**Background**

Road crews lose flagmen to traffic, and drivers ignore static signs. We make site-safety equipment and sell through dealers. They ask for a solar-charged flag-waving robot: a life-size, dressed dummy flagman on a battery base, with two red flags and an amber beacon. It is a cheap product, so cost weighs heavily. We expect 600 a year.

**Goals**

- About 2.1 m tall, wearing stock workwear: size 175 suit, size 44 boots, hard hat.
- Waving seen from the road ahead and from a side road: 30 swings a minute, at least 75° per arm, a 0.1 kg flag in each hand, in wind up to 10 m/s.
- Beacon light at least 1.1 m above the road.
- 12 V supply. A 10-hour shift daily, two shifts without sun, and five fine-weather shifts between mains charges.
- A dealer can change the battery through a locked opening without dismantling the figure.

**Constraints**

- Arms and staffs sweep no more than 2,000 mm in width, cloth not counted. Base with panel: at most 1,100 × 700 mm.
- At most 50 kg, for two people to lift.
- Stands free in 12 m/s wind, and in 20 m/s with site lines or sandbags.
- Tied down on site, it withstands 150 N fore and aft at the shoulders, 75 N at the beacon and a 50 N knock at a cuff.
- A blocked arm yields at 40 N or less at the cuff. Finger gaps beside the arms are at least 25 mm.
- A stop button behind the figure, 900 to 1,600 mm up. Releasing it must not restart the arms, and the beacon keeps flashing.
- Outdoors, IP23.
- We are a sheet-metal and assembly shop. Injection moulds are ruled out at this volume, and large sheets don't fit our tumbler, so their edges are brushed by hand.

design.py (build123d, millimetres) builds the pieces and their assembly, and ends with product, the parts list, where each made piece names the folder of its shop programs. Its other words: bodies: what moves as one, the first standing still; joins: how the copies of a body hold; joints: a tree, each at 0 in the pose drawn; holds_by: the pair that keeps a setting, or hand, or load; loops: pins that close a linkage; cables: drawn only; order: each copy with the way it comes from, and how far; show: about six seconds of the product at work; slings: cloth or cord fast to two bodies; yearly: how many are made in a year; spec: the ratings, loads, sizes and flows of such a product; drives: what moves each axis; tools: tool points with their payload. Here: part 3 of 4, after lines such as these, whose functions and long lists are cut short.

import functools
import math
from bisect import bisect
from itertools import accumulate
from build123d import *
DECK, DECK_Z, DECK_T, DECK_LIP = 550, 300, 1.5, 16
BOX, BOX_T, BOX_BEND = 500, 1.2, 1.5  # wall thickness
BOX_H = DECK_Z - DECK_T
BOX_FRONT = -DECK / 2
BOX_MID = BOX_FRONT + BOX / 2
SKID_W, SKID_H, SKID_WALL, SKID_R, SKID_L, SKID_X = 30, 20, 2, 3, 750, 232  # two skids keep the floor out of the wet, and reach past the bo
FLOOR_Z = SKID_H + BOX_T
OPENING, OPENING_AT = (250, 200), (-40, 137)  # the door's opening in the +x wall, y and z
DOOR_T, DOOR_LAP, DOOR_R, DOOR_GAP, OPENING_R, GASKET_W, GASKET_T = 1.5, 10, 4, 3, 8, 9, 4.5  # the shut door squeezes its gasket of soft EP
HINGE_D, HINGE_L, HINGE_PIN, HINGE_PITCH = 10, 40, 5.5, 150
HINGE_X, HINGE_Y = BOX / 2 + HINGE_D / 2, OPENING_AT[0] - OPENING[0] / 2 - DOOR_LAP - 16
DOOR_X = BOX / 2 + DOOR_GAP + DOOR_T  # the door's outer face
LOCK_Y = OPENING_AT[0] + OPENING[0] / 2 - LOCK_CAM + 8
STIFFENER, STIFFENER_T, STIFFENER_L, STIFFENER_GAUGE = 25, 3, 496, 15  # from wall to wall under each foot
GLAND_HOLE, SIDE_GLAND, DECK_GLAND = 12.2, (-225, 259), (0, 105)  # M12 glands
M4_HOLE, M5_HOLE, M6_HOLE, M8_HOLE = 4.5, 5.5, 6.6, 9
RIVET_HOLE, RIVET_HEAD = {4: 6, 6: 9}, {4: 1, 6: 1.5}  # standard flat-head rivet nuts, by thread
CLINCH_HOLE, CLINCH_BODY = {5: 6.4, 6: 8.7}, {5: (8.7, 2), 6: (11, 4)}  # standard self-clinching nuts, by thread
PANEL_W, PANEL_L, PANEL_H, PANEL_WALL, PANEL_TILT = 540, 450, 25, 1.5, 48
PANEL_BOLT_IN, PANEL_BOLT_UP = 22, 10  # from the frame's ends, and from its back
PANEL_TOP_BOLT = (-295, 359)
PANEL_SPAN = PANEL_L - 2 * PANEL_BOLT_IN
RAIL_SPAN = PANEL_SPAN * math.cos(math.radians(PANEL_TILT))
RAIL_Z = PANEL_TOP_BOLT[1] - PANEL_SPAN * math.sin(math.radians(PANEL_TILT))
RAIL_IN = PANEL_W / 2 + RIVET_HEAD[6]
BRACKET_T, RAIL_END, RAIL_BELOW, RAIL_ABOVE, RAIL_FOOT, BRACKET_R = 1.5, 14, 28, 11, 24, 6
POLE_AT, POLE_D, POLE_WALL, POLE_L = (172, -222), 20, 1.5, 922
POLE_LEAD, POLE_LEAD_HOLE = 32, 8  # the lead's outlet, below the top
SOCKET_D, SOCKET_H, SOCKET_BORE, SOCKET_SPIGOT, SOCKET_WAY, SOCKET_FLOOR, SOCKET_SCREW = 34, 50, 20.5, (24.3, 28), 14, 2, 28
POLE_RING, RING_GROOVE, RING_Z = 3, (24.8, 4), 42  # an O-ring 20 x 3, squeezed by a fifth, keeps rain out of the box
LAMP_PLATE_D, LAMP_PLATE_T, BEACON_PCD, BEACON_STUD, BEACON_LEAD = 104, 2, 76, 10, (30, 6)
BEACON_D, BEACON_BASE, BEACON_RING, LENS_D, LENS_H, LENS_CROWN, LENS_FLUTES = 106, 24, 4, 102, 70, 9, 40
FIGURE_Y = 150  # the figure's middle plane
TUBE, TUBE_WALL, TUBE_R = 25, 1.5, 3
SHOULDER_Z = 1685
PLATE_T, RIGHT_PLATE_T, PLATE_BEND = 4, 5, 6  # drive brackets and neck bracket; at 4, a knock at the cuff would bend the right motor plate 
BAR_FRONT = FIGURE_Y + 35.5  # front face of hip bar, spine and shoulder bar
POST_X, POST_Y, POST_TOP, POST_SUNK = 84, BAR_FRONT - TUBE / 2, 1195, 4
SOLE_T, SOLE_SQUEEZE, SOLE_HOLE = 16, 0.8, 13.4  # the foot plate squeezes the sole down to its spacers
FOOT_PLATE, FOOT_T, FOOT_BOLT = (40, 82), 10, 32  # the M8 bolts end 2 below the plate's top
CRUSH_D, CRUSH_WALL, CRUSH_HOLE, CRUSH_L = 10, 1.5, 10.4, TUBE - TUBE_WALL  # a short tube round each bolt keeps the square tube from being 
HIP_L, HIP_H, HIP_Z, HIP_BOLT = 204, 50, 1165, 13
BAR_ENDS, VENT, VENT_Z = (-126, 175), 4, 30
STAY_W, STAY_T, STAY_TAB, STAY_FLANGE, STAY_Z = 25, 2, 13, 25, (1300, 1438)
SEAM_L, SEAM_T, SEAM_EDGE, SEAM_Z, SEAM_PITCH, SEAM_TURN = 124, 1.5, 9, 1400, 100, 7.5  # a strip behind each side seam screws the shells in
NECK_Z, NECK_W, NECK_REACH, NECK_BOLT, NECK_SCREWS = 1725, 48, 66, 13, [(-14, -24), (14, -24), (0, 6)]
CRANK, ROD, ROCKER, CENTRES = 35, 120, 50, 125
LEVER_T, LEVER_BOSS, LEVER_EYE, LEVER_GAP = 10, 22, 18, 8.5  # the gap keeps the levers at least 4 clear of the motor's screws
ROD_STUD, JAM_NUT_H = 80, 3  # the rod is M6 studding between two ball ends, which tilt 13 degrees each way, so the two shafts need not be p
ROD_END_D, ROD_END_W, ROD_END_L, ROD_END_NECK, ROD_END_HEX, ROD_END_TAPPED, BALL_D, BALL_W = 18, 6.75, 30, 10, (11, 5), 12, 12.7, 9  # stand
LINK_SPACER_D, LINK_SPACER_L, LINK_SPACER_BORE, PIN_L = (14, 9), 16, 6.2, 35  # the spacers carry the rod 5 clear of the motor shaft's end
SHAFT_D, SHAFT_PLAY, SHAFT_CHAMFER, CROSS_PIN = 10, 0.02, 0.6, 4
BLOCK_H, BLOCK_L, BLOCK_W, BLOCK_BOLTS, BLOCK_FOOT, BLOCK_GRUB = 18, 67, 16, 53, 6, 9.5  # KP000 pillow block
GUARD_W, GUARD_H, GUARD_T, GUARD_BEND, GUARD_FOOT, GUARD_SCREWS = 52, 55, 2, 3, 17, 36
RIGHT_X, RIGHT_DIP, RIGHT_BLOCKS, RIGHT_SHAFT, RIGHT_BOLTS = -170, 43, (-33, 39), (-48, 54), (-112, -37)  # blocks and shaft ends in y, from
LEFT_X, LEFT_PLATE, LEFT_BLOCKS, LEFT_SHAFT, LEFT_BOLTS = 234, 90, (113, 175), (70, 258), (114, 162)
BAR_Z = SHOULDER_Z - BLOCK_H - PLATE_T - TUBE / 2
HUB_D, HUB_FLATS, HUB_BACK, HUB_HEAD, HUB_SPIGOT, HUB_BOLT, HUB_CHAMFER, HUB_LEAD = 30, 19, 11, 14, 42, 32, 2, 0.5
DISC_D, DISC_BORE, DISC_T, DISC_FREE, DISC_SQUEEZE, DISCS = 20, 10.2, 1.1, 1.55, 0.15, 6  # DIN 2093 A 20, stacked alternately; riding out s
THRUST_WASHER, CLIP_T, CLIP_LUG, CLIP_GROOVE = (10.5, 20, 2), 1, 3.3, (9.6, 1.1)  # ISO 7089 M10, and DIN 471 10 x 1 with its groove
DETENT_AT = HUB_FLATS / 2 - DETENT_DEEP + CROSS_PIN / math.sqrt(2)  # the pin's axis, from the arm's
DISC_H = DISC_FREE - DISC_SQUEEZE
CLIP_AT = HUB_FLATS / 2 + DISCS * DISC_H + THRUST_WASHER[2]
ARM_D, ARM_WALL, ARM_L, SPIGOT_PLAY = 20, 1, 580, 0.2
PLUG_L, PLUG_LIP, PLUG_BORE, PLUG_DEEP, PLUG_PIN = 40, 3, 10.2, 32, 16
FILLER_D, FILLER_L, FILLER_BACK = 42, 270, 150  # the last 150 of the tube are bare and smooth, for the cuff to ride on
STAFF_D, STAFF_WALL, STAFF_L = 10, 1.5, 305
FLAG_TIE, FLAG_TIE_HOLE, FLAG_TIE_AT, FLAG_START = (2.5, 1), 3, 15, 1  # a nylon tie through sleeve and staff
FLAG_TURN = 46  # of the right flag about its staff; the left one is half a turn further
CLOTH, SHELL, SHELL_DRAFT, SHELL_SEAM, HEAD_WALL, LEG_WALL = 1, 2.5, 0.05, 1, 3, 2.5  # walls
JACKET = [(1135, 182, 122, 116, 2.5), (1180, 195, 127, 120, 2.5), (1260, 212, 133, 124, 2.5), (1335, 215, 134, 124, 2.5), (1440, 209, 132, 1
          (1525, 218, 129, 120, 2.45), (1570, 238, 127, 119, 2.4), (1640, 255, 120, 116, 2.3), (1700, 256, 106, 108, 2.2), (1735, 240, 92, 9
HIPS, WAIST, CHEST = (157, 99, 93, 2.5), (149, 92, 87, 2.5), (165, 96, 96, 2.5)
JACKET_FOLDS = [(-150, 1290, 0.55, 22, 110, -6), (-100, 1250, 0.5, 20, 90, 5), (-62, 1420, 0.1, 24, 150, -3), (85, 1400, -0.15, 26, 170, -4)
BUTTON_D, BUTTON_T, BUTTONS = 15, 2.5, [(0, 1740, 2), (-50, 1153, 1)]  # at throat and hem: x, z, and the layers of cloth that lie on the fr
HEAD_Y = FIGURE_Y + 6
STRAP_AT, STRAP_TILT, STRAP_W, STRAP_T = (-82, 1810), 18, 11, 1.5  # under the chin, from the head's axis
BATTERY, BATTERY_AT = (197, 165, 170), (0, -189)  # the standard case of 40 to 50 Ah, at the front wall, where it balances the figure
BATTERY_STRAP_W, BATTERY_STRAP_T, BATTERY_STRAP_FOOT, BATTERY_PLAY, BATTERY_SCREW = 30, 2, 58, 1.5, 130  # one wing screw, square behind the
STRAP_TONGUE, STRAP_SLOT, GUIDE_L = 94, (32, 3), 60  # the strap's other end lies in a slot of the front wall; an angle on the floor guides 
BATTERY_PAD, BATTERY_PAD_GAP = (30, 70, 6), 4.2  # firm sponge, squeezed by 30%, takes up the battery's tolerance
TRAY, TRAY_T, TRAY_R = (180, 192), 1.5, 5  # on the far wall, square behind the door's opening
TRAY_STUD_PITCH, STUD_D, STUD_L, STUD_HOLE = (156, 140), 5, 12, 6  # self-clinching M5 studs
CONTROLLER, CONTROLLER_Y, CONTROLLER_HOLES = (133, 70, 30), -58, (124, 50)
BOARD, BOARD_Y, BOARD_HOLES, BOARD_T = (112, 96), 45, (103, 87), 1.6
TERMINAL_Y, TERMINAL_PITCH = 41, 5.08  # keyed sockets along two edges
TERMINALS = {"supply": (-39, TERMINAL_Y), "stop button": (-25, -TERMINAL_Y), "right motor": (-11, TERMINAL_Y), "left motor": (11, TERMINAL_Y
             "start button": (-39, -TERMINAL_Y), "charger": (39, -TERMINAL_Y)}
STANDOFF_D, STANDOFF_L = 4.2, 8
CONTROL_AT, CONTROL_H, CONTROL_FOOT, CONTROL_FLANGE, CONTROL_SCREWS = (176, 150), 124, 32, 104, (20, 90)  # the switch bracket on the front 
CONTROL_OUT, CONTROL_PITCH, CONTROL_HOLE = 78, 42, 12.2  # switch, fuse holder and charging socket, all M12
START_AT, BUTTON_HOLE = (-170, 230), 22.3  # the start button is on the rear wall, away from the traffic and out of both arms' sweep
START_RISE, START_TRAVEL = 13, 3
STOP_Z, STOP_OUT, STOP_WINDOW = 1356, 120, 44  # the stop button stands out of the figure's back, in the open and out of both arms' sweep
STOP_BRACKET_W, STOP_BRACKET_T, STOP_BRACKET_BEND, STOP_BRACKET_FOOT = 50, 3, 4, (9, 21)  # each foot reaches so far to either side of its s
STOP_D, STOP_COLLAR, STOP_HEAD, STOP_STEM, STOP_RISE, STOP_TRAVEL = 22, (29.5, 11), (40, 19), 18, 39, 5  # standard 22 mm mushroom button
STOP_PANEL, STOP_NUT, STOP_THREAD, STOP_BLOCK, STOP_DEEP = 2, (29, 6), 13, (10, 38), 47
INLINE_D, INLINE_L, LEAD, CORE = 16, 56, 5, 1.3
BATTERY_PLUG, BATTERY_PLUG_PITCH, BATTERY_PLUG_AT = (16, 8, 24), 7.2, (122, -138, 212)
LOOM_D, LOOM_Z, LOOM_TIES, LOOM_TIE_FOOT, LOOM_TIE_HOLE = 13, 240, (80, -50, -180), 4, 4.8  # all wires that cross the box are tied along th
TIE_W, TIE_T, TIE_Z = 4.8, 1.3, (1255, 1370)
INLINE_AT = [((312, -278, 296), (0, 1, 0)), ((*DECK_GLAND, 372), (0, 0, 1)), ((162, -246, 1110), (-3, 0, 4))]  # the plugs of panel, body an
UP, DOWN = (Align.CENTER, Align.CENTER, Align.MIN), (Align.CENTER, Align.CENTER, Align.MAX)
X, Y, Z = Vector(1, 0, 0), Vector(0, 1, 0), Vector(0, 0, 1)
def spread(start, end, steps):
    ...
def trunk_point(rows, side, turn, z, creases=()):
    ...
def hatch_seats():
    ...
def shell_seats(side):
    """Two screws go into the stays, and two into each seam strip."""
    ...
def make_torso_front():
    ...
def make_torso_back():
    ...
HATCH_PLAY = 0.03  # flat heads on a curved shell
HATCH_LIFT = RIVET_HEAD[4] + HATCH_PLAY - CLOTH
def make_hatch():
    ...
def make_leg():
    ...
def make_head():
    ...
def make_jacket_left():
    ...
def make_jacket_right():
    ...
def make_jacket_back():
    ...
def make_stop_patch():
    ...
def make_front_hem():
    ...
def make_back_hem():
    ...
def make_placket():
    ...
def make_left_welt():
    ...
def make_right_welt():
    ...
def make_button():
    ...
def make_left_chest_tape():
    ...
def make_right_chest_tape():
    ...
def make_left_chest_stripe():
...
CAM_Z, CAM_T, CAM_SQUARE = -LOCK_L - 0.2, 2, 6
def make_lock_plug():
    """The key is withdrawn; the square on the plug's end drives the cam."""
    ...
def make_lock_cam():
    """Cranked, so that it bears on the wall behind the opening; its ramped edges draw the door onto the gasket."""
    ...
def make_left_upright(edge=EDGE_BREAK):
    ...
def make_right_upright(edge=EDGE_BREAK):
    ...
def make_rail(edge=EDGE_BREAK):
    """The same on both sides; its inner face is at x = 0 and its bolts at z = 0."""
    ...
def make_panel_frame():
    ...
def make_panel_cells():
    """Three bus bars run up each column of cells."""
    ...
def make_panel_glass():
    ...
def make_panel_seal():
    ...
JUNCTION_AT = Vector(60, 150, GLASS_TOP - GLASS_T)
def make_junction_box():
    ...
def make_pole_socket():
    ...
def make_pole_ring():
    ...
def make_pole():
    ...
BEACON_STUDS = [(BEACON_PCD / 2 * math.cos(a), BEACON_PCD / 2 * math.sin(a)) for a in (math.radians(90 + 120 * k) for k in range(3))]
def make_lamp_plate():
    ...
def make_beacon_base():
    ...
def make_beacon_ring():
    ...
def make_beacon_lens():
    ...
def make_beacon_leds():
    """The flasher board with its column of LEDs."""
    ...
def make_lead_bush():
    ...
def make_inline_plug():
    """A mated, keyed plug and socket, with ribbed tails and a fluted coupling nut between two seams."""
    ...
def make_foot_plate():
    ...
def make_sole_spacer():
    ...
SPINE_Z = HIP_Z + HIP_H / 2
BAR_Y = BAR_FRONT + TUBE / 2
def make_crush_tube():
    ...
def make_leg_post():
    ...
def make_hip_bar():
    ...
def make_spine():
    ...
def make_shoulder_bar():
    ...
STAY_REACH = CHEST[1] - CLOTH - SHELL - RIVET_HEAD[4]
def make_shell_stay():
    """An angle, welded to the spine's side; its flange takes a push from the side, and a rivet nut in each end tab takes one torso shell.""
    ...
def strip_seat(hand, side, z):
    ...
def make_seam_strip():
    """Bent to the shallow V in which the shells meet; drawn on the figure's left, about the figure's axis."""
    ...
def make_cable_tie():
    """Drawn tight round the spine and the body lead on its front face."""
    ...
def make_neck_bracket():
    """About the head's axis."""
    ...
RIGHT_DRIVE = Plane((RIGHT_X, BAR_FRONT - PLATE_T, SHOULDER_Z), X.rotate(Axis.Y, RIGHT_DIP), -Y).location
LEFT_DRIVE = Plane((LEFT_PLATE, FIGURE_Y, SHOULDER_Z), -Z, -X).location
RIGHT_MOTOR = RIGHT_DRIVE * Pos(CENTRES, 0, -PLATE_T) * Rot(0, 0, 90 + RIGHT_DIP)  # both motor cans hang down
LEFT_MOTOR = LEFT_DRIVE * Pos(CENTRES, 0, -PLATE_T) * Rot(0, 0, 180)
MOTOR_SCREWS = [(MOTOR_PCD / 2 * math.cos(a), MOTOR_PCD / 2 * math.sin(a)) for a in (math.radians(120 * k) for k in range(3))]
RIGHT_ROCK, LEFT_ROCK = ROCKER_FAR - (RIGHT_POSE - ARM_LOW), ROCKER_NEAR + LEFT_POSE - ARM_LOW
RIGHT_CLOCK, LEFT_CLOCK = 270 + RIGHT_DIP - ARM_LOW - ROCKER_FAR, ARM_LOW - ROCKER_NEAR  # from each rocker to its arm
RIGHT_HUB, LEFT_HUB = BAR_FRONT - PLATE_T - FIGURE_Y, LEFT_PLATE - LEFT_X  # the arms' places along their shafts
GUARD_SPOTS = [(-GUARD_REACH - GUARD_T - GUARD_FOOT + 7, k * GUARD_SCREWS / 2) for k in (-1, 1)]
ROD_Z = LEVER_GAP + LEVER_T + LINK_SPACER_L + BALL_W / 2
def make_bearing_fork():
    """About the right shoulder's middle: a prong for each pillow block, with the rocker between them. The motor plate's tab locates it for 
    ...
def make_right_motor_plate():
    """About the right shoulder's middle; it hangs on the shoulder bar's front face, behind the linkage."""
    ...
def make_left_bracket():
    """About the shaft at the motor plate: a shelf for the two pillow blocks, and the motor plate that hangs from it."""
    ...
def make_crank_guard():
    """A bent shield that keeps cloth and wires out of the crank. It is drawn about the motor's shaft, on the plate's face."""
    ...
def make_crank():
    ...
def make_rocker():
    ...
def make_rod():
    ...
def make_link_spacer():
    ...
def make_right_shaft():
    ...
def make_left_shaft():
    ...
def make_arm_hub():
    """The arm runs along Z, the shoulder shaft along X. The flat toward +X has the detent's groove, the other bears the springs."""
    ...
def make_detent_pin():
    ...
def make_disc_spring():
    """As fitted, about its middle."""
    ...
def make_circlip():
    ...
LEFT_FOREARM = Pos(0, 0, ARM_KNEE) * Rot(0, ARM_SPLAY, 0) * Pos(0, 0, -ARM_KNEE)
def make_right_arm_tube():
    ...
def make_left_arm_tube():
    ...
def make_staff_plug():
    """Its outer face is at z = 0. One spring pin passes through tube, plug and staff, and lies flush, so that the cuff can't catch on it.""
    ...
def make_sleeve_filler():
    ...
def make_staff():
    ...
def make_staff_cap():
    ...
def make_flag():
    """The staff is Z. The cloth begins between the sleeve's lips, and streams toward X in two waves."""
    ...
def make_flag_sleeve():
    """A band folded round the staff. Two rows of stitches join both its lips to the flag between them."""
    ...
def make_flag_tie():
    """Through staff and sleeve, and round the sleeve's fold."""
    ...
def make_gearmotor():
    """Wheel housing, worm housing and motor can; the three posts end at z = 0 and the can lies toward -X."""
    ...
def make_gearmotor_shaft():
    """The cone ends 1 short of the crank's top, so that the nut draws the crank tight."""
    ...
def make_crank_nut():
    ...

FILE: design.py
def make_pillow_block():
    """The shaft is Z, the foot lies toward -Y."""
    with BuildPart() as block:
        with BuildSketch():
            Circle(17)
            Rectangle(34, BLOCK_H, align=(Align.CENTER, Align.MAX))
        extrude(amount=6.5, both=True)
        with BuildSketch(Plane.XZ.offset(BLOCK_H)):
            RectangleRounded(BLOCK_L, BLOCK_W, 5)
            with GridLocations(BLOCK_BOLTS, 0, 2, 1):
                Circle(3.5, mode=Mode.SUBTRACT)
        extrude(amount=-BLOCK_FOOT)
        add(turned((0, -7), (12, -7), (12, -5), (8.05, -5), (8.05, -2.05), (10.55, -2.05), (10.55, 2.05), (8.05, 2.05), (8.05, 5), (12, 5), (12, 7), (0, 7)), mode=Mode.SUBTRACT)
    return block.part


def make_pillow_ring():
    """The inner ring with its balls, and the collar for its grub screw."""
    r = SHAFT_D / 2
    with BuildPart() as ring:
        add(turned((r, -5), (8, -5), (8, -2), (10.5, -2), (10.5, 2), (8, 2), (8, 13), (r, 13)))
        with Locations(Pos(0, 0, BLOCK_GRUB) * Rot(-90, 0, 0)):
            Cylinder(2, 9, align=UP, mode=Mode.SUBTRACT)
    return ring.part


def make_rod_end():
    """The ball's bore is Y, the shank points down."""
    with BuildPart() as end:
        Cylinder(ROD_END_D / 2, ROD_END_W, rotation=(90, 0, 0))
        chamfer(end.edges().filter_by(GeomType.CIRCLE), 0.6)
        with Locations((0, 0, -ROD_END_L)):
            Cylinder(ROD_END_NECK / 2, ROD_END_L - (BALL_D + ROD_END_D) / 4, align=UP)
            add(hexagon(ROD_END_HEX[0], 0, ROD_END_HEX[1]))
            Cylinder(3, ROD_END_TAPPED, align=UP, mode=Mode.SUBTRACT)
        Sphere(BALL_D / 2 + 0.03, mode=Mode.SUBTRACT)
    return end.part


def make_rod_ball():
    with BuildPart() as ball:
        Sphere(BALL_D / 2)
        Box(BALL_D, BALL_W, BALL_D, mode=Mode.INTERSECT)
        Cylinder(3, BALL_W, rotation=(90, 0, 0), mode=Mode.SUBTRACT)
    return ball.part


def make_link_pin():
    with BuildPart() as pin:
        add(shank(6, PIN_L))
        add(turned((0, 0), (5, 0), (5, 5.4), (4.5, 6), (0, 6)))
        add(hexagon(5, 2.7, 3.3), mode=Mode.SUBTRACT)
    return pin.part


def spring_pin(length):
    """As driven in: it is 4.5 across when free. Its slit is left out"""
    with BuildPart() as pin:
        Cylinder(CROSS_PIN / 2, length)
        chamfer(pin.edges().filter_by(GeomType.CIRCLE), 0.4)
        Cylinder(CROSS_PIN / 2 - 0.8, length, mode=Mode.SUBTRACT)
    return pin.part


# ---- Electrics
BATTERY_POSTS = [(i * (BATTERY[0] / 2 - 14), BATTERY[1] / 2 - 14) for i in (1, -1)]  # M5 terminals: plus, minus


def make_battery():
    with BuildPart() as battery:
        Box(*BATTERY, align=UP)
        fillet(battery.edges().filter_by(Axis.Z), 3)
        with Locations(*[(x, y, BATTERY[2]) for x, y in BATTERY_POSTS]):
            Box(30, 30, 12, align=DOWN, mode=Mode.SUBTRACT)
        with Locations(*[(x, y, BATTERY[2] - 12) for x, y in BATTERY_POSTS]):
            Cylinder(6, 5, align=UP)
            add(hexagon(8, 5, 4))
    return battery.part


def make_battery_strap():
    """About the middle of the battery's underside: from the slot in the front wall, over the battery, and down its back to the floor."""
    leg, high = BATTERY[1] / 2 + BATTERY_PLAY, BATTERY[2] + BATTERY_PAD_GAP
    with BuildPart() as strap:
        with BuildSketch(Plane.YZ):
            add(folded([(-STRAP_TONGUE, high), (leg, high), (leg, 0), (leg + BATTERY_STRAP_FOOT, 0)], BATTERY_STRAP_T, BATTERY_STRAP_T))
        extrude(amount=BATTERY_STRAP_W / 2, both=True)
        add(across(Plane.XY, [(0, BATTERY_SCREW)], M6_HOLE, 5), mode=Mode.SUBTRACT)
    return strap.part


def make_battery_guide():
    return angle_bar(GUIDE_L)


def make_battery_plug():
    """A mated pair along Z, keyed by two chamfers, with a solder cup for each wire."""
    with BuildPart() as plug:
        Box(*BATTERY_PLUG)
        chamfer(plug.edges().filter_by(Axis.Z).group_by(Axis.X)[0], 2.5)
        with Locations(*[(i * BATTERY_PLUG_PITCH / 2, 0, k * BATTERY_PLUG[2] / 2) for i in (-1, 1) for k in (-1, 1)]):
            Cylinder(2, 8, mode=Mode.SUBTRACT)
    return plug.part


def make_loom_tie():
    """The wall's inside is z = 0 and the loom runs along X. The arrowhead snaps through the wall."""
    r = LOOM_TIE_HOLE / 2
    with BuildPart() as tie:
        add(turned((0, -BOX_T - 4), (r - 1, -BOX_T - 4), (r + 0.5, -BOX_T), (r, -BOX_T), (r, 0), (0, 0)))
        Box(1.6, 4 * r, 4 * r, align=DOWN, mode=Mode.SUBTRACT)
        Box(8, 8, LOOM_TIE_FOOT, align=UP)
        with Locations(Pos(-TIE_W / 2, 0, LOOM_TIE_FOOT + LOOM_D / 2 + TIE_T / 2) * Rot(0, 90, 0)):
            add(round_tube(LOOM_D + 2 * TIE_T, TIE_T, TIE_W))
    return tie.part


def make_battery_pad():
    with BuildPart() as pad:
        Box(*BATTERY_PAD, align=DOWN)
    return pad.part


CONTROLLER_SPOTS = [(i * CONTROLLER_HOLES[0] / 2, CONTROLLER_Y + k * CONTROLLER_HOLES[1] / 2) for i in (-1, 1) for k in (-1, 1)]
BOARD_SPOTS = [(i * BOARD_HOLES[0] / 2, BOARD_Y + k * BOARD_HOLES[1] / 2) for i in (-1, 1) for k in (-1, 1)]


def make_tray():
    """Controller and board are screwed on and wired at the bench, and go in through the door as one."""
    with BuildPart() as tray:
        with BuildSketch():
            RectangleRounded(*TRAY, TRAY_R)
            with Locations(*CONTROLLER_SPOTS, *BOARD_SPOTS):
                Circle(STANDOFF_D / 2, mode=Mode.SUBTRACT)
            with Locations(*TRAY_STUDS):
                Circle(STUD_HOLE / 2, mode=Mode.SUBTRACT)
        extrude(amount=TRAY_T)
    return tray.part

def make_switch_bracket():
    """Its foot lies on the box's front wall at y = 0, and is screwed on from outside; the flange turns switch, fuse and socket toward the door."""
    with BuildPart() as bracket:
        with BuildSketch():
            add(folded([(-CONTROL_FOOT, 0), (0, 0), (0, CONTROL_FLANGE)], TRAY_T, TRAY_T))
        extrude(amount=CONTROL_H / 2, both=True)
        fillet(bracket.edges().filter_by(Axis.X).group_by(Axis.Y)[-1], TRAY_R)
        add(across(Plane.XZ, CONTROL_SPOTS, CLINCH_HOLE[5], 5), mode=Mode.SUBTRACT)
        add(across(Plane.YZ, [(CONTROL_OUT, k * CONTROL_PITCH) for k in (-1, 0, 1)], CONTROL_HOLE), mode=Mode.SUBTRACT)
    return bracket.part


def make_controller():
    """Its six terminals, for panel, battery and load, are along the edge toward +Y."""
    long, wide, high = CONTROLLER
    with BuildPart() as controller:
        with BuildSketch():
            RectangleRounded(long, wide, 3)
            with GridLocations(*CONTROLLER_HOLES, 2, 2):
                Circle(1.75, mode=Mode.SUBTRACT)
        extrude(amount=2)
        Box(long - 20, wide, high, align=UP)
        with Locations((0, -12, high)):
            Box(50, 24, 2, mode=Mode.SUBTRACT)  # display
        with Locations((0, wide / 2 - 8, high)):
            with GridLocations(12, 0, 6, 1):
                Cylinder(2.5, 16, mode=Mode.SUBTRACT)
    return controller.part


def make_speed_board():
    with BuildPart() as board:
        with BuildSketch():
            Rectangle(*BOARD)
            with GridLocations(*BOARD_HOLES, 2, 2):
                Circle(1.6, mode=Mode.SUBTRACT)
        extrude(amount=BOARD_T)
    return board.part


SWITCH_PIVOT, SWITCH_THROW = 6, 24


def make_switch():
    """The panel's front is z = 0."""
    with BuildPart() as switch:
        with Locations((0, 0, -TRAY_T)):
            Box(29, 17.5, 20, align=DOWN)
            Cylinder(6, 12, align=UP)
        with Locations(*[(x, 0, -TRAY_T - 20) for x in (-9, 9)]):
            Box(0.8, 6.3, 8, align=DOWN)
        with Locations((0, 0, SWITCH_PIVOT)):
            Sphere(4.05, mode=Mode.SUBTRACT)
            Cone(2.6, 5.2, 5, align=UP, mode=Mode.SUBTRACT)
    return switch.part


def make_switch_lever():
    with BuildPart() as toggle:
        Sphere(4)
        Cone(2, 2.5, 15, align=UP)
    return toggle.part


def make_stop_button():
    """The wall's outside is z = 0."""
    with BuildPart() as body:
        Cylinder(STOP_COLLAR[0] / 2, STOP_COLLAR[1], align=UP)
        fillet(body.edges().group_by(Axis.Z)[-1], 1.2)
        Cylinder(STOP_D / 2, STOP_THREAD, align=DOWN)
        with Locations((0, 0, STOP_COLLAR[1])):
            Cylinder(STOP_STEM / 2 + 0.15, STOP_TRAVEL + 1, align=DOWN, mode=Mode.SUBTRACT)
    return body.part


def make_stop_head():
    with BuildPart() as head:
        with Locations((0, 0, STOP_RISE)):
            Cylinder(STOP_HEAD[0] / 2, STOP_HEAD[1], align=DOWN)
        fillet(head.edges().group_by(Axis.Z)[-1], STOP_HEAD[1] / 2)
        fillet(head.edges().group_by(Axis.Z)[0], 1.5)
        with Locations((0, 0, STOP_COLLAR[1] - 1)):
            Cylinder(STOP_STEM / 2, STOP_RISE - STOP_HEAD[1], align=UP)
    return head.part


def make_start_cap():
    with BuildPart() as cap:
        with Locations((0, 0, START_RISE)):
            Cylinder(STOP_STEM / 2, START_RISE - STOP_COLLAR[1] + STOP_TRAVEL + 1 - START_TRAVEL, align=DOWN)
        fillet(cap.edges().group_by(Axis.Z)[-1], 1)
    return cap.part


def make_stop_bracket():
    """About the figure's axis. It bridges the back between the two stays' screws, so that a blow on the button goes into the frame."""
    (low, high), (out, inward), back = STAY_Z, STOP_BRACKET_FOOT, CHEST[2] - CLOTH
    with BuildPart() as bracket:
        with BuildSketch(Plane.YZ):
            add(folded([(back, high + out), (back, high - inward), (STOP_OUT - STOP_BRACKET_T, high - inward), (STOP_OUT - STOP_BRACKET_T, low + inward), (back, low + inward), (back, low - out)],
                       STOP_BRACKET_T, STOP_BRACKET_BEND))
        extrude(amount=STOP_BRACKET_W / 2, both=True)
        ends = bracket.edges().filter_by(Axis.Y).group_by(Axis.Z)
        fillet(ends[0] + ends[-1], TRAY_R)
        add(across(Plane.XZ, [(0, z) for z in STAY_Z], M5_HOLE), mode=Mode.SUBTRACT)  # for M4, with play for four bends
        add(across(Plane.XZ, [(0, STOP_Z)], BUTTON_HOLE), mode=Mode.SUBTRACT)
    return bracket.part


def make_stop_nut():
    with BuildPart() as ring:
        with Locations((0, 0, -STOP_PANEL - STOP_NUT[1] / 2)):
            Cylinder(STOP_NUT[0] / 2, STOP_NUT[1])
            with PolarLocations(STOP_NUT[0] / 2, 12):  # finger grips
                Cylinder(0.05 * STOP_NUT[0], STOP_NUT[1], mode=Mode.SUBTRACT)
            Cylinder(STOP_D / 2, STOP_NUT[1], mode=Mode.SUBTRACT)
    return ring.part


def make_stop_contacts():
    """The contact block clips on the body's end; a wire goes into each of its ends."""
    with BuildPart() as contacts:
        with Locations((0, 0, -STOP_THREAD)):
            Box(STOP_COLLAR[0], STOP_COLLAR[0], 6, align=DOWN)
            fillet(contacts.edges().filter_by(Axis.Z), 2)
            Box(*STOP_BLOCK, STOP_DEEP - STOP_THREAD, align=DOWN)
        with Locations(*[(0, k * STOP_BLOCK[1] / 2, 8 - STOP_DEEP) for k in (-1, 1)]):
            Box(4.5, 12, 4.5, mode=Mode.SUBTRACT)
    return contacts.part


def make_fuse_holder():
    return turned((0, -44), (1.5, -44), (1.5, -36), (5, -36), (5, -14), (6, -14), (6, 0), (7.5, 0), (7.5, 3), (6, 3), (6, 11), (0, 11))


def make_charge_socket():
    return turned((0, -18.5), (4, -18.5), (4, -14), (6, -14), (6, 0), (7, 0), (7, 2), (3.15, 2), (3.15, -8), (1.25, -8), (1.25, 1), (0, 1))


def make_panel_nut():
    return hexagon(15, 0, 2.5, 12)


def make_gland():
    with BuildPart() as gland:
        add(turned((LEAD / 2, -8), (6, -8), (6, 5.5), (8.4, 5.5), (8.4, 16), (6, 22), (LEAD / 2, 22)))
        add(hexagon(15, 0, 3.5, 6))
    return gland.part


def make_gland_nut():
    return hexagon(17, 0, 5, 12)


# ---- Standard fasteners: a screw's head bears on z = 0 and its shank points down
HEX_FLATS, HEX_HEAD, NUT_H, WASHERS = {4: 7, 5: 8, 6: 10, 8: 13}, {6: 4, 8: 5.3}, {4: 3.2, 5: 4.7, 6: 5.2}, {4: (4.3, 12, 1), 6: (6.4, 12, 1.6), 8: (8.4, 16, 1.6)}


def shank(d, length):
    return turned((0, -length), (0.4 * d, -length), (d / 2, 0.1 * d - length), (d / 2, 0), (0, 0))


@functools.cache
def hex_bolt(d, length):
    with BuildPart() as bolt:
        add(shank(d, length))
        add(hexagon(HEX_FLATS[d], 0, HEX_HEAD[d]))
    return bolt.part


def round_head(shaft, d, high, flat, key):
    with BuildPart() as screw:
        add(shaft)
        add(turned((0, 0), (d / 2, 0), (d / 2, flat), (0.42 * d, (flat + high) / 2), (0.27 * d, high), (0, high)))
        add(hexagon(key, high / 2, high), mode=Mode.SUBTRACT)
    return screw.part


@functools.cache
def button_screw(d, length):
    return round_head(shank(d, length), {5: 9.5, 6: 10.5}[d], 0.55 * d, 0.08 * d, d - 2)


@functools.cache
def pan_screw(d, length):
    return round_head(shank(d, length), {3: 5.6, 4: 8}[d], {3: 2.4, 4: 3.1}[d], 0.35 * d, d / 2)


RIVET_NUT = {4: (9, 10, 4.7, 4.5), 6: (13, 14, 7.2, 6.5)}  # head, length under it, bore of the neck, threaded length


@functools.cache
def rivet_nut(d):
    """Its body has swollen to fill the hole; the collar behind the sheet is left out"""
    (head, length, neck, tapped), r, top = RIVET_NUT[d], RIVET_HOLE[d] / 2, RIVET_HEAD[d]
    return turned((d / 2, -length), (r - 0.4, -length), (r, 0.4 - length), (r, 0), (head / 2, 0), (head / 2, top), (neck / 2, top), (neck / 2, tapped - length), (d / 2, tapped - length))


@functools.cache
def set_screw(d, length):
    with BuildPart() as screw:
        add(shank(d, length))
        add(hexagon(d / 2, -2, 2), mode=Mode.SUBTRACT)
    return screw.part


def nut(d):
    return hexagon(HEX_FLATS[d], 0, NUT_H[d], d)


@functools.cache
def lock_nut(d):
    with BuildPart() as nyloc:
        add(nut(d))
        with Locations((0, 0, NUT_H[d])):
            add(round_tube(0.94 * HEX_FLATS[d], 0.47 * HEX_FLATS[d] - d / 2, 1.8))
    return nyloc.part


@functools.cache
def washer(bore, d, thick):
    return round_tube(d, (d - bore) / 2, thick)


def make_wing_screw():
    """DIN 316, M6 x 10."""
    with BuildPart() as screw:
        with BuildSketch(Plane.XZ):
            Polygon((-5, 2), (5, 2), (13, 8), (16, 14), (11, 16), (4, 8), (-4, 8), (-11, 16), (-16, 14), (-13, 8), align=None)
        extrude(amount=1.2, both=True)
        Cone(6.5, 5, 8, align=UP)
        add(shank(6, 10))
    return screw.part


def clinch_nut(d):
    """Its body stands on z = 0, and its shank goes 0.9 into the sheet."""
    (body, high), neck = CLINCH_BODY[d], CLINCH_HOLE[d] / 2
    return turned((d / 2, -0.9), (neck, -0.9), (neck, 0), (body / 2, 0), (body / 2, high), (d / 2, high))


def clinch_stud(d, length):
    return turned((0, 0), (d / 2, 0), (d / 2, length - 0.6), (d / 2 - 0.6, length), (0, length))


# ---- Places
def seat(at, way):
    """The place of a screw's head or a fitting, whose Z points out of the work."""
    return Plane(at, z_dir=way).location


def behind(place, grip):
    """The far side of the work, for a washer or a nut."""
    return place * Pos(0, 0, -grip) * Rot(180, 0, 0)


def on_front(x, z, layers):
    """The place of a button on the jacket's front."""
    def spot(x, z):
        return min((trunk_point(JACKET, -1, t, z, JACKET_FOLDS) for t in spread(45, 135, 360)), key=lambda p: abs(p.X - x))

    normal = (spot(x + 4, z) - spot(x - 4, z)).cross(spot(x, z + 4) - spot(x, z - 4)).normalized()
    return seat(spot(x, z) + normal * (layers * CLOTH), normal)


def crank_pin(rock):
    """In a drive's axes: the crank's angle, and the rod's place with its origin on the crank pin."""
    eye = X.rotate(Axis.Z, rock) * ROCKER
    reach = eye - X * CENTRES
    crank = math.degrees(math.atan2(reach.Y, reach.X) - math.acos((CRANK**2 + reach.length**2 - ROD**2) / (2 * CRANK * reach.length)))
    pin = X * CENTRES + X.rotate(Axis.Z, crank) * CRANK
    return crank, Plane(pin + Z * ROD_Z, eye - pin, Z).location


SIDES = (1, -1)  # the figure's left, then its right
FIGURE, HEAD_AXIS = Pos(0, FIGURE_Y, 0), Pos(0, HEAD_Y, 0)
FEET = [Pos(i * POST_X, POST_Y, DECK_Z) for i in SIDES]
LEFT_SLEEVE_AT = FIGURE * LEFT_SLEEVE_PLANE.location
DOOR_AT = Plane.YZ.offset(BOX / 2).location * Pos(*OPENING_AT)
HINGES = [Pos(HINGE_X, HINGE_Y, OPENING_AT[1] + k * HINGE_PITCH / 2) for k in SIDES]
LOCK = Plane.YZ.offset(DOOR_X).location * Pos(LOCK_Y, OPENING_AT[1])
PANEL = Pos(0, *PANEL_TOP_BOLT) * Rot(PANEL_TILT, 0, 0) * Pos(0, -PANEL_SPAN / 2, -PANEL_BOLT_UP)
RAIL_OUT = RAIL_IN + BRACKET_T
POLE = Pos(*POLE_AT, DECK_Z + SOCKET_FLOOR)
LAMP_PLATE = POLE * Pos(0, 0, POLE_L)
BEACON = LAMP_PLATE * Pos(0, 0, LAMP_PLATE_T)
LEAD_BUSH = LAMP_PLATE * Pos(-POLE_D / 2, 0, -POLE_LEAD) * Rot(0, -90, 0)
SKIDS = [Plane((i * SKID_X, BOX_MID, SKID_H / 2), X, -Y).location for i in SIDES]
SKID_ENDS = [skid * turn * Pos(0, 0, SKID_L / 2) for skid in SKIDS for turn in (Location(), Rot(180, 0, 0))]
BATTERY_PLACE = Pos(*BATTERY_AT, FLOOR_Z)
BATTERY_PLUG_PLACE = Plane(BATTERY_PLUG_AT, X, Y).location
LOOM_SEATS = [Plane((x, BOX_FRONT + BOX_T, LOOM_Z), X, Y).location for x in LOOM_TIES]
TRAY_FACE = Plane((-WALL_IN, *OPENING_AT), -Y, X).location  # X to the front, Y down, Z to the door
CONTROLLER_PLACE, BOARD_PLACE = (TRAY_FACE * Pos(0, y, STANDOFF_L) for y in (CONTROLLER_Y, BOARD_Y))
CONTROLS = Pos(CONTROL_AT[0], BOX_FRONT + BOX_T, CONTROL_AT[1])
SWITCH, FUSE, CHARGE = (CONTROLS * Plane((0, CONTROL_OUT, k * CONTROL_PITCH), Z, X).location for k in (1, 0, -1))
STOP = Plane((0, FIGURE_Y + STOP_OUT, STOP_Z), Z, Y).location
START = Plane((START_AT[0], BOX_FRONT + BOX, START_AT[1]), Z, Y).location
GLANDS = [(seat((BOX / 2, *SIDE_GLAND), X), BOX_T), (seat((*DECK_GLAND, DECK_Z), Z), DECK_T)]
INLINE_PLUGS = [seat(at, way) for at, way in INLINE_AT]

DRIVES, MOTORS, ROCKS = (RIGHT_DRIVE, LEFT_DRIVE), (RIGHT_MOTOR, LEFT_MOTOR), (RIGHT_ROCK, LEFT_ROCK)
PLATE_FACES = [place * Pos(0, 0, t) for place, t in zip(MOTORS, (RIGHT_PLATE_T, PLATE_T))]  # for the motors' screws and the crank guards
SHAFTS = [drive * Rot(0, 0, rock) for drive, rock in zip(DRIVES, ROCKS)]
ROCKERS = [shaft * Pos(0, 0, LEVER_GAP) for shaft in SHAFTS]
CRANKS = [drive * Pos(CENTRES, 0, LEVER_GAP) * Rot(0, 0, crank_pin(rock)[0]) for drive, rock in zip(DRIVES, ROCKS)]
RODS = [drive * crank_pin(rock)[1] for drive, rock in zip(DRIVES, ROCKS)]
ROD_ENDS = [rod * Plane((x, 0, 0), Y * k, X * k).location for rod in RODS for x, k in ((0, -1), (ROD, 1))]
LINK_PINS = [lever * Pos(length, 0, LEVER_T) for pair in zip(CRANKS, ROCKERS) for lever, length in zip(pair, (CRANK, ROCKER))]
HUBS = [shaft * Pos(0, 0, at) * Rot(0, 0, clock) * Rot(0, 90, 0) for shaft, at, clock in zip(SHAFTS, (RIGHT_HUB, LEFT_HUB), (RIGHT_CLOCK, LEFT_CLOCK))]
HUB_PLACES = [hub * Rot(0, 0, turn) for hub, turn in zip(HUBS, (0, 180))]  # each groove faces its rocker
DETENTS = [place * Rot(0, -90, 0) for place in HUB_PLACES]  # Z runs along the shaft, toward the springs
WRISTS = [hub * bend * Pos(0, 0, ARM_L) for hub, bend in zip(HUBS, (Pos(), LEFT_FOREARM))]
FLAGS = [wrist * Pos(0, 0, FLAG_START) * Rot(0, 0, FLAG_TURN + turn) for wrist, turn in zip(WRISTS, (0, 180))]
STAFF_TIPS = [wrist * Pos(0, 0, STAFF_L - PLUG_DEEP) for wrist in WRISTS]
BLOCKS = [*[Plane((RIGHT_X, FIGURE_Y + y, SHOULDER_Z), Z * -k, Y * k).location for y, k in zip(RIGHT_BLOCKS, (-1, 1))],
          *[Plane((x, FIGURE_Y, SHOULDER_Z), Y * k, X * k).location for x, k in zip(LEFT_BLOCKS, (-1, 1))]]
TOWARD_Y = Rot(-90, 0, 0)

# M6 bolts, each with a washer and a lock nut: heads, grip, length
BOLTED = {
    "Rail": ([seat((i * (RAIL_OUT + BRACKET_T), PANEL_TOP_BOLT[0], RAIL_Z), X * i) for i in SIDES], 2 * BRACKET_T, 16),
    "Hip": ([seat((i * POST_X, BAR_FRONT - TUBE, HIP_Z + k * HIP_BOLT), -Y) for i in SIDES for k in SIDES], 2 * TUBE, 60),
    "Motor plate": ([seat((x, BAR_FRONT - RIGHT_PLATE_T, BAR_Z), -Y) for x in RIGHT_BOLTS], TUBE + RIGHT_PLATE_T, 45),
    "Bracket": ([*[seat((x, BAR_FRONT - PLATE_T, BAR_Z), -Y) for x in (-NECK_BOLT, NECK_BOLT)], *[seat((x, BAR_Y, SHOULDER_Z - BLOCK_H), Z) for x in LEFT_BOLTS]], TUBE + PLATE_T, 40),
    "Block": ([block * Pos(i * BLOCK_BOLTS / 2, BLOCK_FOOT - BLOCK_H) * TOWARD_Y for block in BLOCKS for i in SIDES], BLOCK_FOOT + PLATE_T, 20),
}
CRUSH_SEATS = [*BOLTED["Hip"][0], *[behind(place, BOLTED[name][1]) for name in ("Hip", "Motor plate", "Bracket") for place in BOLTED[name][0]]]
PANEL_SEATS = [seat((i * PANEL_W / 2, *at), X * i) for at in (PANEL_TOP_BOLT, (PANEL_TOP_BOLT[0] - RAIL_SPAN, RAIL_Z)) for i in SIDES]  # top, then foot
PANEL_BOLTS = [place * Pos(0, 0, RIVET_HEAD[6] + plates * BRACKET_T) for place, plates in zip(PANEL_SEATS, (2, 2, 1, 1))]
NECK_SEATS = [HEAD_AXIS * seat((x, y, NECK_Z), -Z) for x, y in NECK_SCREWS]
FOOT_SEATS = [seat((x, y, BOX_H - STIFFENER_T), -Z) for x, y in FOOT_BOLTS]
UPRIGHT_SEATS = [seat((x, BOX_FRONT - BRACKET_T, z), -Y) for x, z in UPRIGHT_BOLTS]
CONTROL_SEATS = [CONTROLS * seat((x, -BOX_T, z), -Y) for x, z in CONTROL_SPOTS]
SHELL_SEATS = [FIGURE * plane.location for plane in shell_seats(-1) + shell_seats(1)[2:]]  # six in front, then the four at the back's seams
STOP_SEATS = [FIGURE * plane.location for plane in shell_seats(1)[:2]]
HATCH_SEATS = [FIGURE * plane.location for plane in hatch_seats()]
RIVET_SEATS = [*HATCH_SEATS, *NECK_SEATS, *[seat((0, FIGURE_Y + side * STAY_REACH, z), Y * side) for side in (-1, 1) for z in STAY_Z],
               *[FIGURE * strip_seat(hand, side, SEAM_Z + k * SEAM_PITCH / 2).location for hand in SIDES for side in (-1, 1) for k in (-1, 1)]]
TRAY_SEATS = [TRAY_FACE * Pos(x, y) for x, y in TRAY_STUDS]
*SKID_SEATS, STRAP_SEAT = [Pos(x, y, FLOOR_Z) for x, y in FLOOR_NUTS]
ARM_SEATS = [hub * Pos(way * ARM_D / 2, 0, HUB_BOLT) * Rot(0, 90 * way, 0) for hub, way in zip(HUBS, (-1, 1))]  # the right one faces forward, the left one outward


def bolts(name):
    seats, _, length = BOLTED[name]
    return [place * hex_bolt(6, length) for place in seats]


def washers(name):
    seats, grip, _ = BOLTED[name]
    return [behind(place, grip) * washer(*WASHERS[6]) for place in seats]


def nuts(name):
    seats, grip, _ = BOLTED[name]
    return [behind(place, grip + WASHERS[6][2]) * lock_nut(6) for place in seats]


if __name__ == "__main__":
    stiffener, rail, foot_plate, spacer, post, leg, stay = make_stiffener(), make_rail(), make_foot_plate(), make_sole_spacer(), make_leg_post(), make_leg(), make_shell_stay()
    motor, motor_shaft, block, ring, link_pin = make_gearmotor(), make_gearmotor_shaft(), make_pillow_block(), make_pillow_ring(), make_link_pin()
    guard, crush_tube, seam_strip, rod_end, ball, link_spacer = make_crank_guard(), make_crush_tube(), make_seam_strip(), make_rod_end(), make_rod_ball(), make_link_spacer()
    crank, rod, rocker, hub, plug, filler, staff, flag = make_crank(), make_rod(), make_rocker(), make_arm_hub(), make_staff_plug(), make_sleeve_filler(), make_staff(), make_flag()
    assembly = Compound(children=[
        Location() * make_box_tub(),  # Box tub-1
        Plane.YZ.offset(-BOX / 2).location * make_box_side(),  # Box side-1
        Plane.YZ.offset(WALL_IN).location * make_door_side(),  # Door side-1
        Pos(0, 0, DECK_Z) * make_deck(),  # Deck-1
        *[Plane((i * POST_X + STIFFENER_GAUGE, BOX_MID, BOX_H), -Y, -Z).location * stiffener for i in SIDES],  # Stiffener
        Plane((BRACE_X, POLE_AT[1], BOX_H - TUBE / 2), Y, X).location * make_pole_brace(),  # Pole brace-1
        Pos(*POLE_AT, DECK_Z) * make_pole_socket(),  # Pole socket-1
        *[place * Pos(0, 0, -BOX_T) * clinch_stud(STUD_D, STUD_L) for place in TRAY_SEATS],  # Stud
        *[place * clinch_nut(6) for place in (*SKID_SEATS, behind(STRAP_SEAT, BOX_T))],  # Floor nut
        *[place * make_skid() for place in SKIDS],  # Skid
        *[place * make_skid_cap() for place in SKID_ENDS],  # Skid cap
        *[behind(place, BOX_T + SKID_WALL) * hex_bolt(6, 10) for place in SKID_SEATS],  # Skid bolt
        *[seat((x, y, SKID_H), -Z) * make_floor_plug() for x, y in FOOT_BOLTS],  # Floor plug
        DOOR_AT * make_door_gasket(),  # Door gasket-1
        DOOR_AT * Pos(0, 0, DOOR_GAP) * make_door(),  # Door-1
        *[DOOR_AT * Pos(x, y, DOOR_GAP + DOOR_T) * make_door_peg() for x, y in PEG_SPOTS],  # Door peg
        *[place * make_hinge_pin() for place in HINGES],  # Hinge pin
        *[place * make_hinge_cap() for place in HINGES],  # Hinge cap
        LOCK * make_lock_barrel(),  # Lock barrel-1
        LOCK * make_lock_nut(),  # Lock nut-1
        LOCK * make_lock_plug(),  # Lock plug-1
        LOCK * make_lock_cam(),  # Lock cam-1
        behind(LOCK, CAM_T - CAM_Z) * pan_screw(4, 6),  # Cam screw-1

        Location() * make_left_upright(),  # Left upright-1
        Location() * make_right_upright(),  # Right upright-1
        *[Pos(i * RAIL_IN, PANEL_TOP_BOLT[0] - RAIL_SPAN / 2, RAIL_Z) * Rot(0, 0, 90 - 90 * i) * rail for i in SIDES],  # Rail
        PANEL * make_panel_frame(),  # Panel frame-1
        PANEL * make_panel_glass(),  # Panel glass-1
        PANEL * make_panel_seal(),  # Panel seal-1
        PANEL * make_panel_cells(),  # Panel cells-1
        PANEL * Pos(JUNCTION_AT) * make_junction_box(),  # Junction box-1
        *[place * rivet_nut(6) for place in PANEL_SEATS],  # Panel rivet nut
        *[behind(place, BRACKET_T) * washer(WASHERS[6][0], 20, BRACKET_T) for place in PANEL_BOLTS[:2]],  # Panel spacer
        *[place * hex_bolt(6, 20) for place in PANEL_BOLTS],  # Panel bolt
        *[place * Pos(0, 0, WASHERS[6][2]) * hex_bolt(6, 12) for place in UPRIGHT_SEATS],  # Upright bolt
        *[place * washer(*WASHERS[6]) for place in UPRIGHT_SEATS],  # Upright washer
        *[behind(place, BRACKET_T + BOX_T) * clinch_nut(6) for place in UPRIGHT_SEATS],  # Upright nut
        *[bolt for bolt in bolts("Rail")],  # Rail bolt
        *[disc for disc in washers("Rail")],  # Rail washer
        *[nyloc for nyloc in nuts("Rail")],  # Rail nut

        Pos(*POLE_AT, DECK_Z + RING_Z) * make_pole_ring(),  # Pole seal-1
        POLE * make_pole(),  # Pole-1
        Pos(*POLE_AT, DECK_Z + SOCKET_SCREW) * TOWARD_Y * Pos(0, 0, POLE_D / 2 + 10) * hex_bolt(6, 10),  # Pole screw-1
        LAMP_PLATE * make_lamp_plate(),  # Lamp plate-1
        LEAD_BUSH * make_lead_bush(),  # Lead bush-1
        BEACON * make_beacon_base(),  # Beacon base-1
        BEACON * Pos(0, 0, 3) * make_beacon_leds(),  # Beacon flasher-1
        BEACON * Pos(0, 0, BEACON_BASE) * make_beacon_ring(),  # Beacon ring-1
        BEACON * Pos(0, 0, BEACON_BASE + BEACON_RING) * make_beacon_lens(),  # Beacon lens-1
        *[behind(LAMP_PLATE * Pos(spot), 0) * lock_nut(4) for spot in BEACON_STUDS],  # Beacon nut

        BATTERY_PLACE * make_battery(),  # Battery-1
        *[BATTERY_PLACE * Rot(0, 0, -90 * i) * Pos(0, BATTERY[0] / 2 + BATTERY_PLAY) * make_battery_guide() for i in SIDES],  # Battery guide
        BATTERY_PLACE * make_battery_strap(),  # Battery strap-1
        BATTERY_PLACE * Pos(0, 0, BATTERY[2] + BATTERY_PAD_GAP) * make_battery_pad(),  # Battery pad-1
        STRAP_SEAT * Pos(0, 0, BATTERY_STRAP_T) * make_wing_screw(),  # Wing screw-1
        BATTERY_PLUG_PLACE * make_battery_plug(),  # Battery plug-1
        *[place * make_loom_tie() for place in LOOM_SEATS],  # Loom tie
        TRAY_FACE * make_tray(),  # Tray-1
        *[place * Pos(0, 0, TRAY_T) * lock_nut(STUD_D) for place in TRAY_SEATS],  # Stud nut
        *[TRAY_FACE * Pos(spot) * washer(3, STANDOFF_D, STANDOFF_L) for spot in CONTROLLER_SPOTS + BOARD_SPOTS],  # Standoff
        CONTROLLER_PLACE * make_controller(),  # Charge controller-1
        BOARD_PLACE * make_speed_board(),  # Speed board-1

        *[TRAY_FACE * Pos(x, y, STANDOFF_L + t) * pan_screw(3, 6) for spots, t in ((CONTROLLER_SPOTS, 2), (BOARD_SPOTS, BOARD_T)) for x, y in spots],  # Board screw
        CONTROLS * make_switch_bracket(),  # Switch bracket-1
        *[behind(place, BOX_T + TRAY_T) * clinch_nut(5) for place in CONTROL_SEATS],  # Control nut
        *[place * button_screw(5, 8) for place in CONTROL_SEATS],  # Control screw
        SWITCH * make_switch(),  # Main switch-1
        SWITCH * Pos(0, 0, SWITCH_PIVOT) * Rot(0, SWITCH_THROW / 2, 0) * make_switch_lever(),  # Switch lever-1
        SWITCH * make_panel_nut(),  # Switch nut-1
        FUSE * make_fuse_holder(),  # Fuse holder-1
        CHARGE * make_charge_socket(),  # Charging socket-1
        *[behind(place, TRAY_T) * make_panel_nut() for place in (FUSE, CHARGE)],  # Back nut
        START * make_stop_button(),  # Start button-1
        START * make_start_cap(),  # Start cap-1
        START * Pos(0, 0, STOP_PANEL - BOX_T) * make_stop_nut(),  # Start nut-1
        START * make_stop_contacts(),  # Start contacts-1
        FIGURE * make_stop_bracket(),  # Stop bracket-1
        *[place * Pos(0, 0, STOP_BRACKET_T) * pan_screw(4, 16) for place in STOP_SEATS],  # Stay screw
        STOP * make_stop_button(),  # Stop button-1
        STOP * make_stop_head(),  # Stop head-1
        STOP * Pos(0, 0, STOP_PANEL - STOP_BRACKET_T) * make_stop_nut(),  # Stop nut-1
        STOP * make_stop_contacts(),  # Stop contacts-1
        *[place * make_gland() for place, _ in GLANDS],  # Gland
        *[behind(place, wall) * make_gland_nut() for place, wall in GLANDS],  # Gland nut
        *[place * make_inline_plug() for place in INLINE_PLUGS[::2]],  # Inline plug
        INLINE_PLUGS[1] * make_inline_plug(),  # Body plug-1

        FEET[0] * make_left_boot(),  # Left boot-1
        FEET[0] * make_left_sole(),  # Left sole-1
        FEET[1] * make_right_boot(),  # Right boot-1
        FEET[1] * make_right_sole(),  # Right sole-1
        *[Pos(x, y, DECK_Z) * spacer for x, y in FOOT_BOLTS],  # Sole spacer
        *[foot * Pos(0, 0, SOLE_T) * foot_plate for foot in FEET],  # Foot plate
        *[foot * Pos(0, 0, SOLE_T + POST_SUNK) * post for foot in FEET],  # Leg post
        *[foot * Pos(0, 0, SOLE_T + FOOT_T) * leg for foot in FEET],  # Leg
        *[place * washer(*WASHERS[8]) for place in FOOT_SEATS],  # Foot washer
        *[place * Pos(0, 0, WASHERS[8][2]) * hex_bolt(8, 30) for place in FOOT_SEATS],  # Foot bolt
        Plane((-HIP_L / 2, BAR_Y, HIP_Z), Z, X).location * make_hip_bar(),  # Hip bar-1
        Pos(0, BAR_Y, SPINE_Z) * make_spine(),  # Spine-1
        Plane((BAR_ENDS[0], BAR_Y, BAR_Z), Z, X).location * make_shoulder_bar(),  # Shoulder bar-1
        *[Pos(0, FIGURE_Y, z) * stay for z in STAY_Z],  # Shell stay
        *[Pos(0, BAR_Y, z) * make_cable_tie() for z in TIE_Z],  # Cable tie
        *[place * Pos(0, 0, -CRUSH_L) * crush_tube for place in CRUSH_SEATS],  # Crush tube
        *[bolt for bolt in bolts("Hip")],  # Hip bolt
        *[disc for disc in washers("Hip")],  # Hip washer
        *[nyloc for nyloc in nuts("Hip")],  # Hip nut
        HEAD_AXIS * make_neck_bracket(),  # Neck bracket-1
        Pos(RIGHT_X, FIGURE_Y, SHOULDER_Z) * make_right_motor_plate(),  # Right motor plate-1
        Pos(RIGHT_X, FIGURE_Y, SHOULDER_Z) * make_bearing_fork(),  # Bearing fork-1
        Pos(LEFT_PLATE, FIGURE_Y, SHOULDER_Z) * make_left_bracket(),  # Left drive bracket-1
        *[bolt for bolt in bolts("Motor plate")],  # Motor plate bolt
        *[disc for disc in washers("Motor plate")],  # Motor plate washer
        *[nyloc for nyloc in nuts("Motor plate")],  # Motor plate nut
        *[bolt for bolt in bolts("Bracket")],  # Bracket bolt
        *[disc for disc in washers("Bracket")],  # Bracket washer
        *[nyloc for nyloc in nuts("Bracket")],  # Bracket nut

        *[place * motor for place in MOTORS],  # Gearmotor
        *[place * Pos(0, 0, -LEVER_GAP - PLATE_T) * motor_shaft for place in CRANKS],  # Gearmotor shaft
        *[place * Pos(x, y) * button_screw(6, 16) for place in PLATE_FACES for x, y in MOTOR_SCREWS],  # Motor screw
        *[place * crank for place in CRANKS],  # Crank
        *[place * Pos(0, 0, LEVER_T) * make_crank_nut() for place in CRANKS],  # Crank nut
        *[place * Pos(0, 0, (ROD_STUD - ROD) / 2) * rod for place in ROD_ENDS[::2]],  # Rod
        *[place * rod_end for place in ROD_ENDS],  # Rod end
        *[place * ball for place in ROD_ENDS],  # Rod ball
        *[behind(place, ROD_END_L) * hexagon(HEX_FLATS[6], 0, JAM_NUT_H, 6) for place in ROD_ENDS],  # Rod nut
        *[place * link_spacer for place in LINK_PINS],  # Link spacer
        *[place * Pos(0, 0, LINK_SPACER_L + BALL_W) * link_pin for place in LINK_PINS],  # Link pin
        *[place * guard for place in PLATE_FACES],  # Crank guard
        *[place * Pos(x, y, GUARD_T) * pan_screw(4, 6) for place in PLATE_FACES for x, y in GUARD_SPOTS],  # Guard screw
        *[place * rocker for place in ROCKERS],  # Rocker
        SHAFTS[0] * make_right_shaft(),  # Right shoulder shaft-1
        SHAFTS[1] * make_left_shaft(),  # Left shoulder shaft-1
        *[place * Pos(0, 0, LEVER_T / 2) * TOWARD_Y * spring_pin(LEVER_BOSS) for place in ROCKERS],  # Spring pin
        *[place * block for place in BLOCKS],  # Pillow block
        *[place * ring for place in BLOCKS],  # Bearing ring
        *[place * Pos(0, (SHAFT_D - SHAFT_PLAY) / 2 + 4, BLOCK_GRUB) * TOWARD_Y * set_screw(4, 4) for place in BLOCKS],  # Grub screw
        *[bolt for bolt in bolts("Block")],  # Block bolt
        *[disc for disc in washers("Block")],  # Block washer
        *[nyloc for nyloc in nuts("Block")],  # Block nut

        *[place * hub for place in HUB_PLACES],  # Arm hub
        *[place * Pos(0, 0, -DETENT_AT) * TOWARD_Y * make_detent_pin() for place in DETENTS],  # Detent pin
        *[place * Pos(0, 0, HUB_FLATS / 2 + (k + 0.5) * DISC_H) * Rot(180 * k, 0, 0) * make_disc_spring() for place in DETENTS for k in range(DISCS)],  # Disc spring
        *[place * Pos(0, 0, CLIP_AT - THRUST_WASHER[2]) * washer(*THRUST_WASHER) for place in DETENTS],  # Thrust washer
        *[place * Pos(0, 0, CLIP_AT) * make_circlip() for place in DETENTS],  # Circlip
        HUBS[0] * make_right_arm_tube(),  # Right arm tube-1
        HUBS[1] * make_left_arm_tube(),  # Left arm tube-1
        *[place * button_screw(5, 12) for place in ARM_SEATS],  # Arm bolt
        *[place * plug for place in WRISTS],  # Staff plug
        *[place * Pos(0, 0, -PLUG_PIN) * TOWARD_Y * spring_pin(ARM_D) for place in WRISTS],  # Staff pin
        *[place * Pos(0, 0, -FILLER_L - FILLER_BACK) * filler for place in WRISTS],  # Sleeve filler
        *[place * Pos(0, 0, -PLUG_DEEP) * staff for place in WRISTS],  # Staff
        *[place * flag for place in FLAGS],  # Flag
        *[place * make_flag_sleeve() for place in FLAGS],  # Flag sleeve
        *[place * Pos(0, 0, FLAG_TIE_AT) * make_flag_tie() for place in FLAGS],  # Flag tie
        *[place * make_staff_cap() for place in STAFF_TIPS],  # Staff cap

        FIGURE * make_torso_front(),  # Torso front-1
        FIGURE * make_torso_back(),  # Torso back-1
        *[FIGURE * turn * seam_strip for turn in (Location(), Rot(0, 0, 180))],  # Seam strip
        *[place * washer(*WASHERS[4]) for place in SHELL_SEATS],  # Shell washer
        *[place * Pos(0, 0, WASHERS[4][2]) * pan_screw(4, 16) for place in SHELL_SEATS],  # Shell screw
        FIGURE * make_hatch(),  # Hatch-1
        *[place * rivet_nut(4) for place in RIVET_SEATS],  # Rivet nut
        *[place * Pos(0, 0, HATCH_LIFT + CLOTH + SHELL + HATCH_PLAY) * pan_screw(4, 16) for place in HATCH_SEATS],  # Hatch screw
        HEAD_AXIS * make_head(),  # Head-1
        *[place * Pos(0, 0, RIVET_HEAD[4] + PLATE_T) * pan_screw(4, 16) for place in NECK_SEATS],  # Head screw
        HAT_PLACE * make_hat(),  # Hard hat-1
        HEAD_AXIS * make_hat_harness(),  # Hat harness-1
        HEAD_AXIS * Pos(0, *STRAP_AT) * Rot(90 - STRAP_TILT, 0, 0) * make_chin_strap(),  # Chin strap-1

        FIGURE * make_left_trouser_front(),  # Left trouser front-1
        FIGURE * make_left_trouser_back(),  # Left trouser back-1
        FIGURE * make_right_trouser_front(),  # Right trouser front-1
        FIGURE * make_right_trouser_back(),  # Right trouser back-1
        FIGURE * make_waistband(),  # Waistband-1
        FIGURE * make_left_leg_tape(),  # Left leg tape-1
        FIGURE * make_left_leg_stripe(),  # Left leg stripe-1
        FIGURE * make_right_leg_tape(),  # Right leg tape-1
        FIGURE * make_right_leg_stripe(),  # Right leg stripe-1
        FIGURE * make_jacket_left(),  # Jacket left-1
        FIGURE * make_jacket_right(),  # Jacket right-1
        FIGURE * make_jacket_back(),  # Jacket back-1
        FIGURE * make_stop_patch(),  # Stop patch-1
        FIGURE * make_front_hem(),  # Front hem-1
        FIGURE * make_back_hem(),  # Back hem-1
        FIGURE * make_placket(),  # Placket-1
        FIGURE * make_left_welt(),  # Left pocket welt-1
        FIGURE * make_right_welt(),  # Right pocket welt-1
        *[FIGURE * on_front(*spot) * make_button() for spot in BUTTONS],  # Button
        FIGURE * collar_plane(1).location * make_left_collar(),  # Left collar-1
        FIGURE * collar_plane(-1).location * make_right_collar(),  # Right collar-1
        FIGURE * make_left_chest_tape(),  # Left chest tape-1
        FIGURE * make_left_chest_stripe(),  # Left chest stripe-1
        FIGURE * make_right_chest_tape(),  # Right chest tape-1
        FIGURE * make_right_chest_stripe(),  # Right chest stripe-1
        FIGURE * make_back_tape(),  # Back tape-1
        FIGURE * make_back_stripe(),  # Back stripe-1
        FIGURE * make_right_sleeve_front(),  # Right sleeve front-1
        FIGURE * make_right_sleeve_back(),  # Right sleeve back-1
        FIGURE * make_right_sleeve_tape(),  # Right sleeve tape-1
        FIGURE * make_right_sleeve_stripe(),  # Right sleeve stripe-1
        LEFT_SLEEVE_AT * make_left_top_sleeve(),  # Left top sleeve-1
        LEFT_SLEEVE_AT * make_left_under_sleeve(),  # Left under sleeve-1
        LEFT_SLEEVE_AT * LEFT_TAPE_PLANE.location * make_left_sleeve_tape(),  # Left sleeve tape-1
        LEFT_SLEEVE_AT * LEFT_TAPE_PLANE.location * make_left_sleeve_stripe(),  # Left sleeve stripe-1
    ])


# ---- Wiring
def cable(d, finish, *points):
    points = [Vector(p) for p in points]
    ways = [((b - a).normalized() + (c - b).normalized()).normalized() for a, b, c in zip([points[0] * 2 - points[1], *points], points, [*points[1:], points[-1] * 2 - points[-2]])]
    return {"d": d, "finish": finish, "through": [["frame", list(p), list(way)] for p, way in zip(points, ways)]}


def point(place, x=0, y=0, z=0):
    return (place * Pos(x, y, z)).position


def along(place, *heights):
    return [point(place, z=z) for z in heights]


def controller_terminal(k):
    """Panel, battery and load, each plus then minus; from the terminal down, then toward the door."""
    return [point(CONTROLLER_PLACE, 12 * k - 30, CONTROLLER[1] / 2 + y, z) for y, z in ((0, 12), (7, 13), (17, 26), (18, 44))]


def board_terminal(name, pole):
    """From the socket's pin toward the door."""
    return along(BOARD_PLACE * Pos(TERMINALS[name]) * Pos((0.5 - pole) * TERMINAL_PITCH, 0), BOARD_T + 3, BOARD_T + 34)


def button_terminal(place, k):
    return [point(place, 0, k * (STOP_BLOCK[1] / 2 + out), 8 - STOP_DEEP) for out in (-6, 8)]
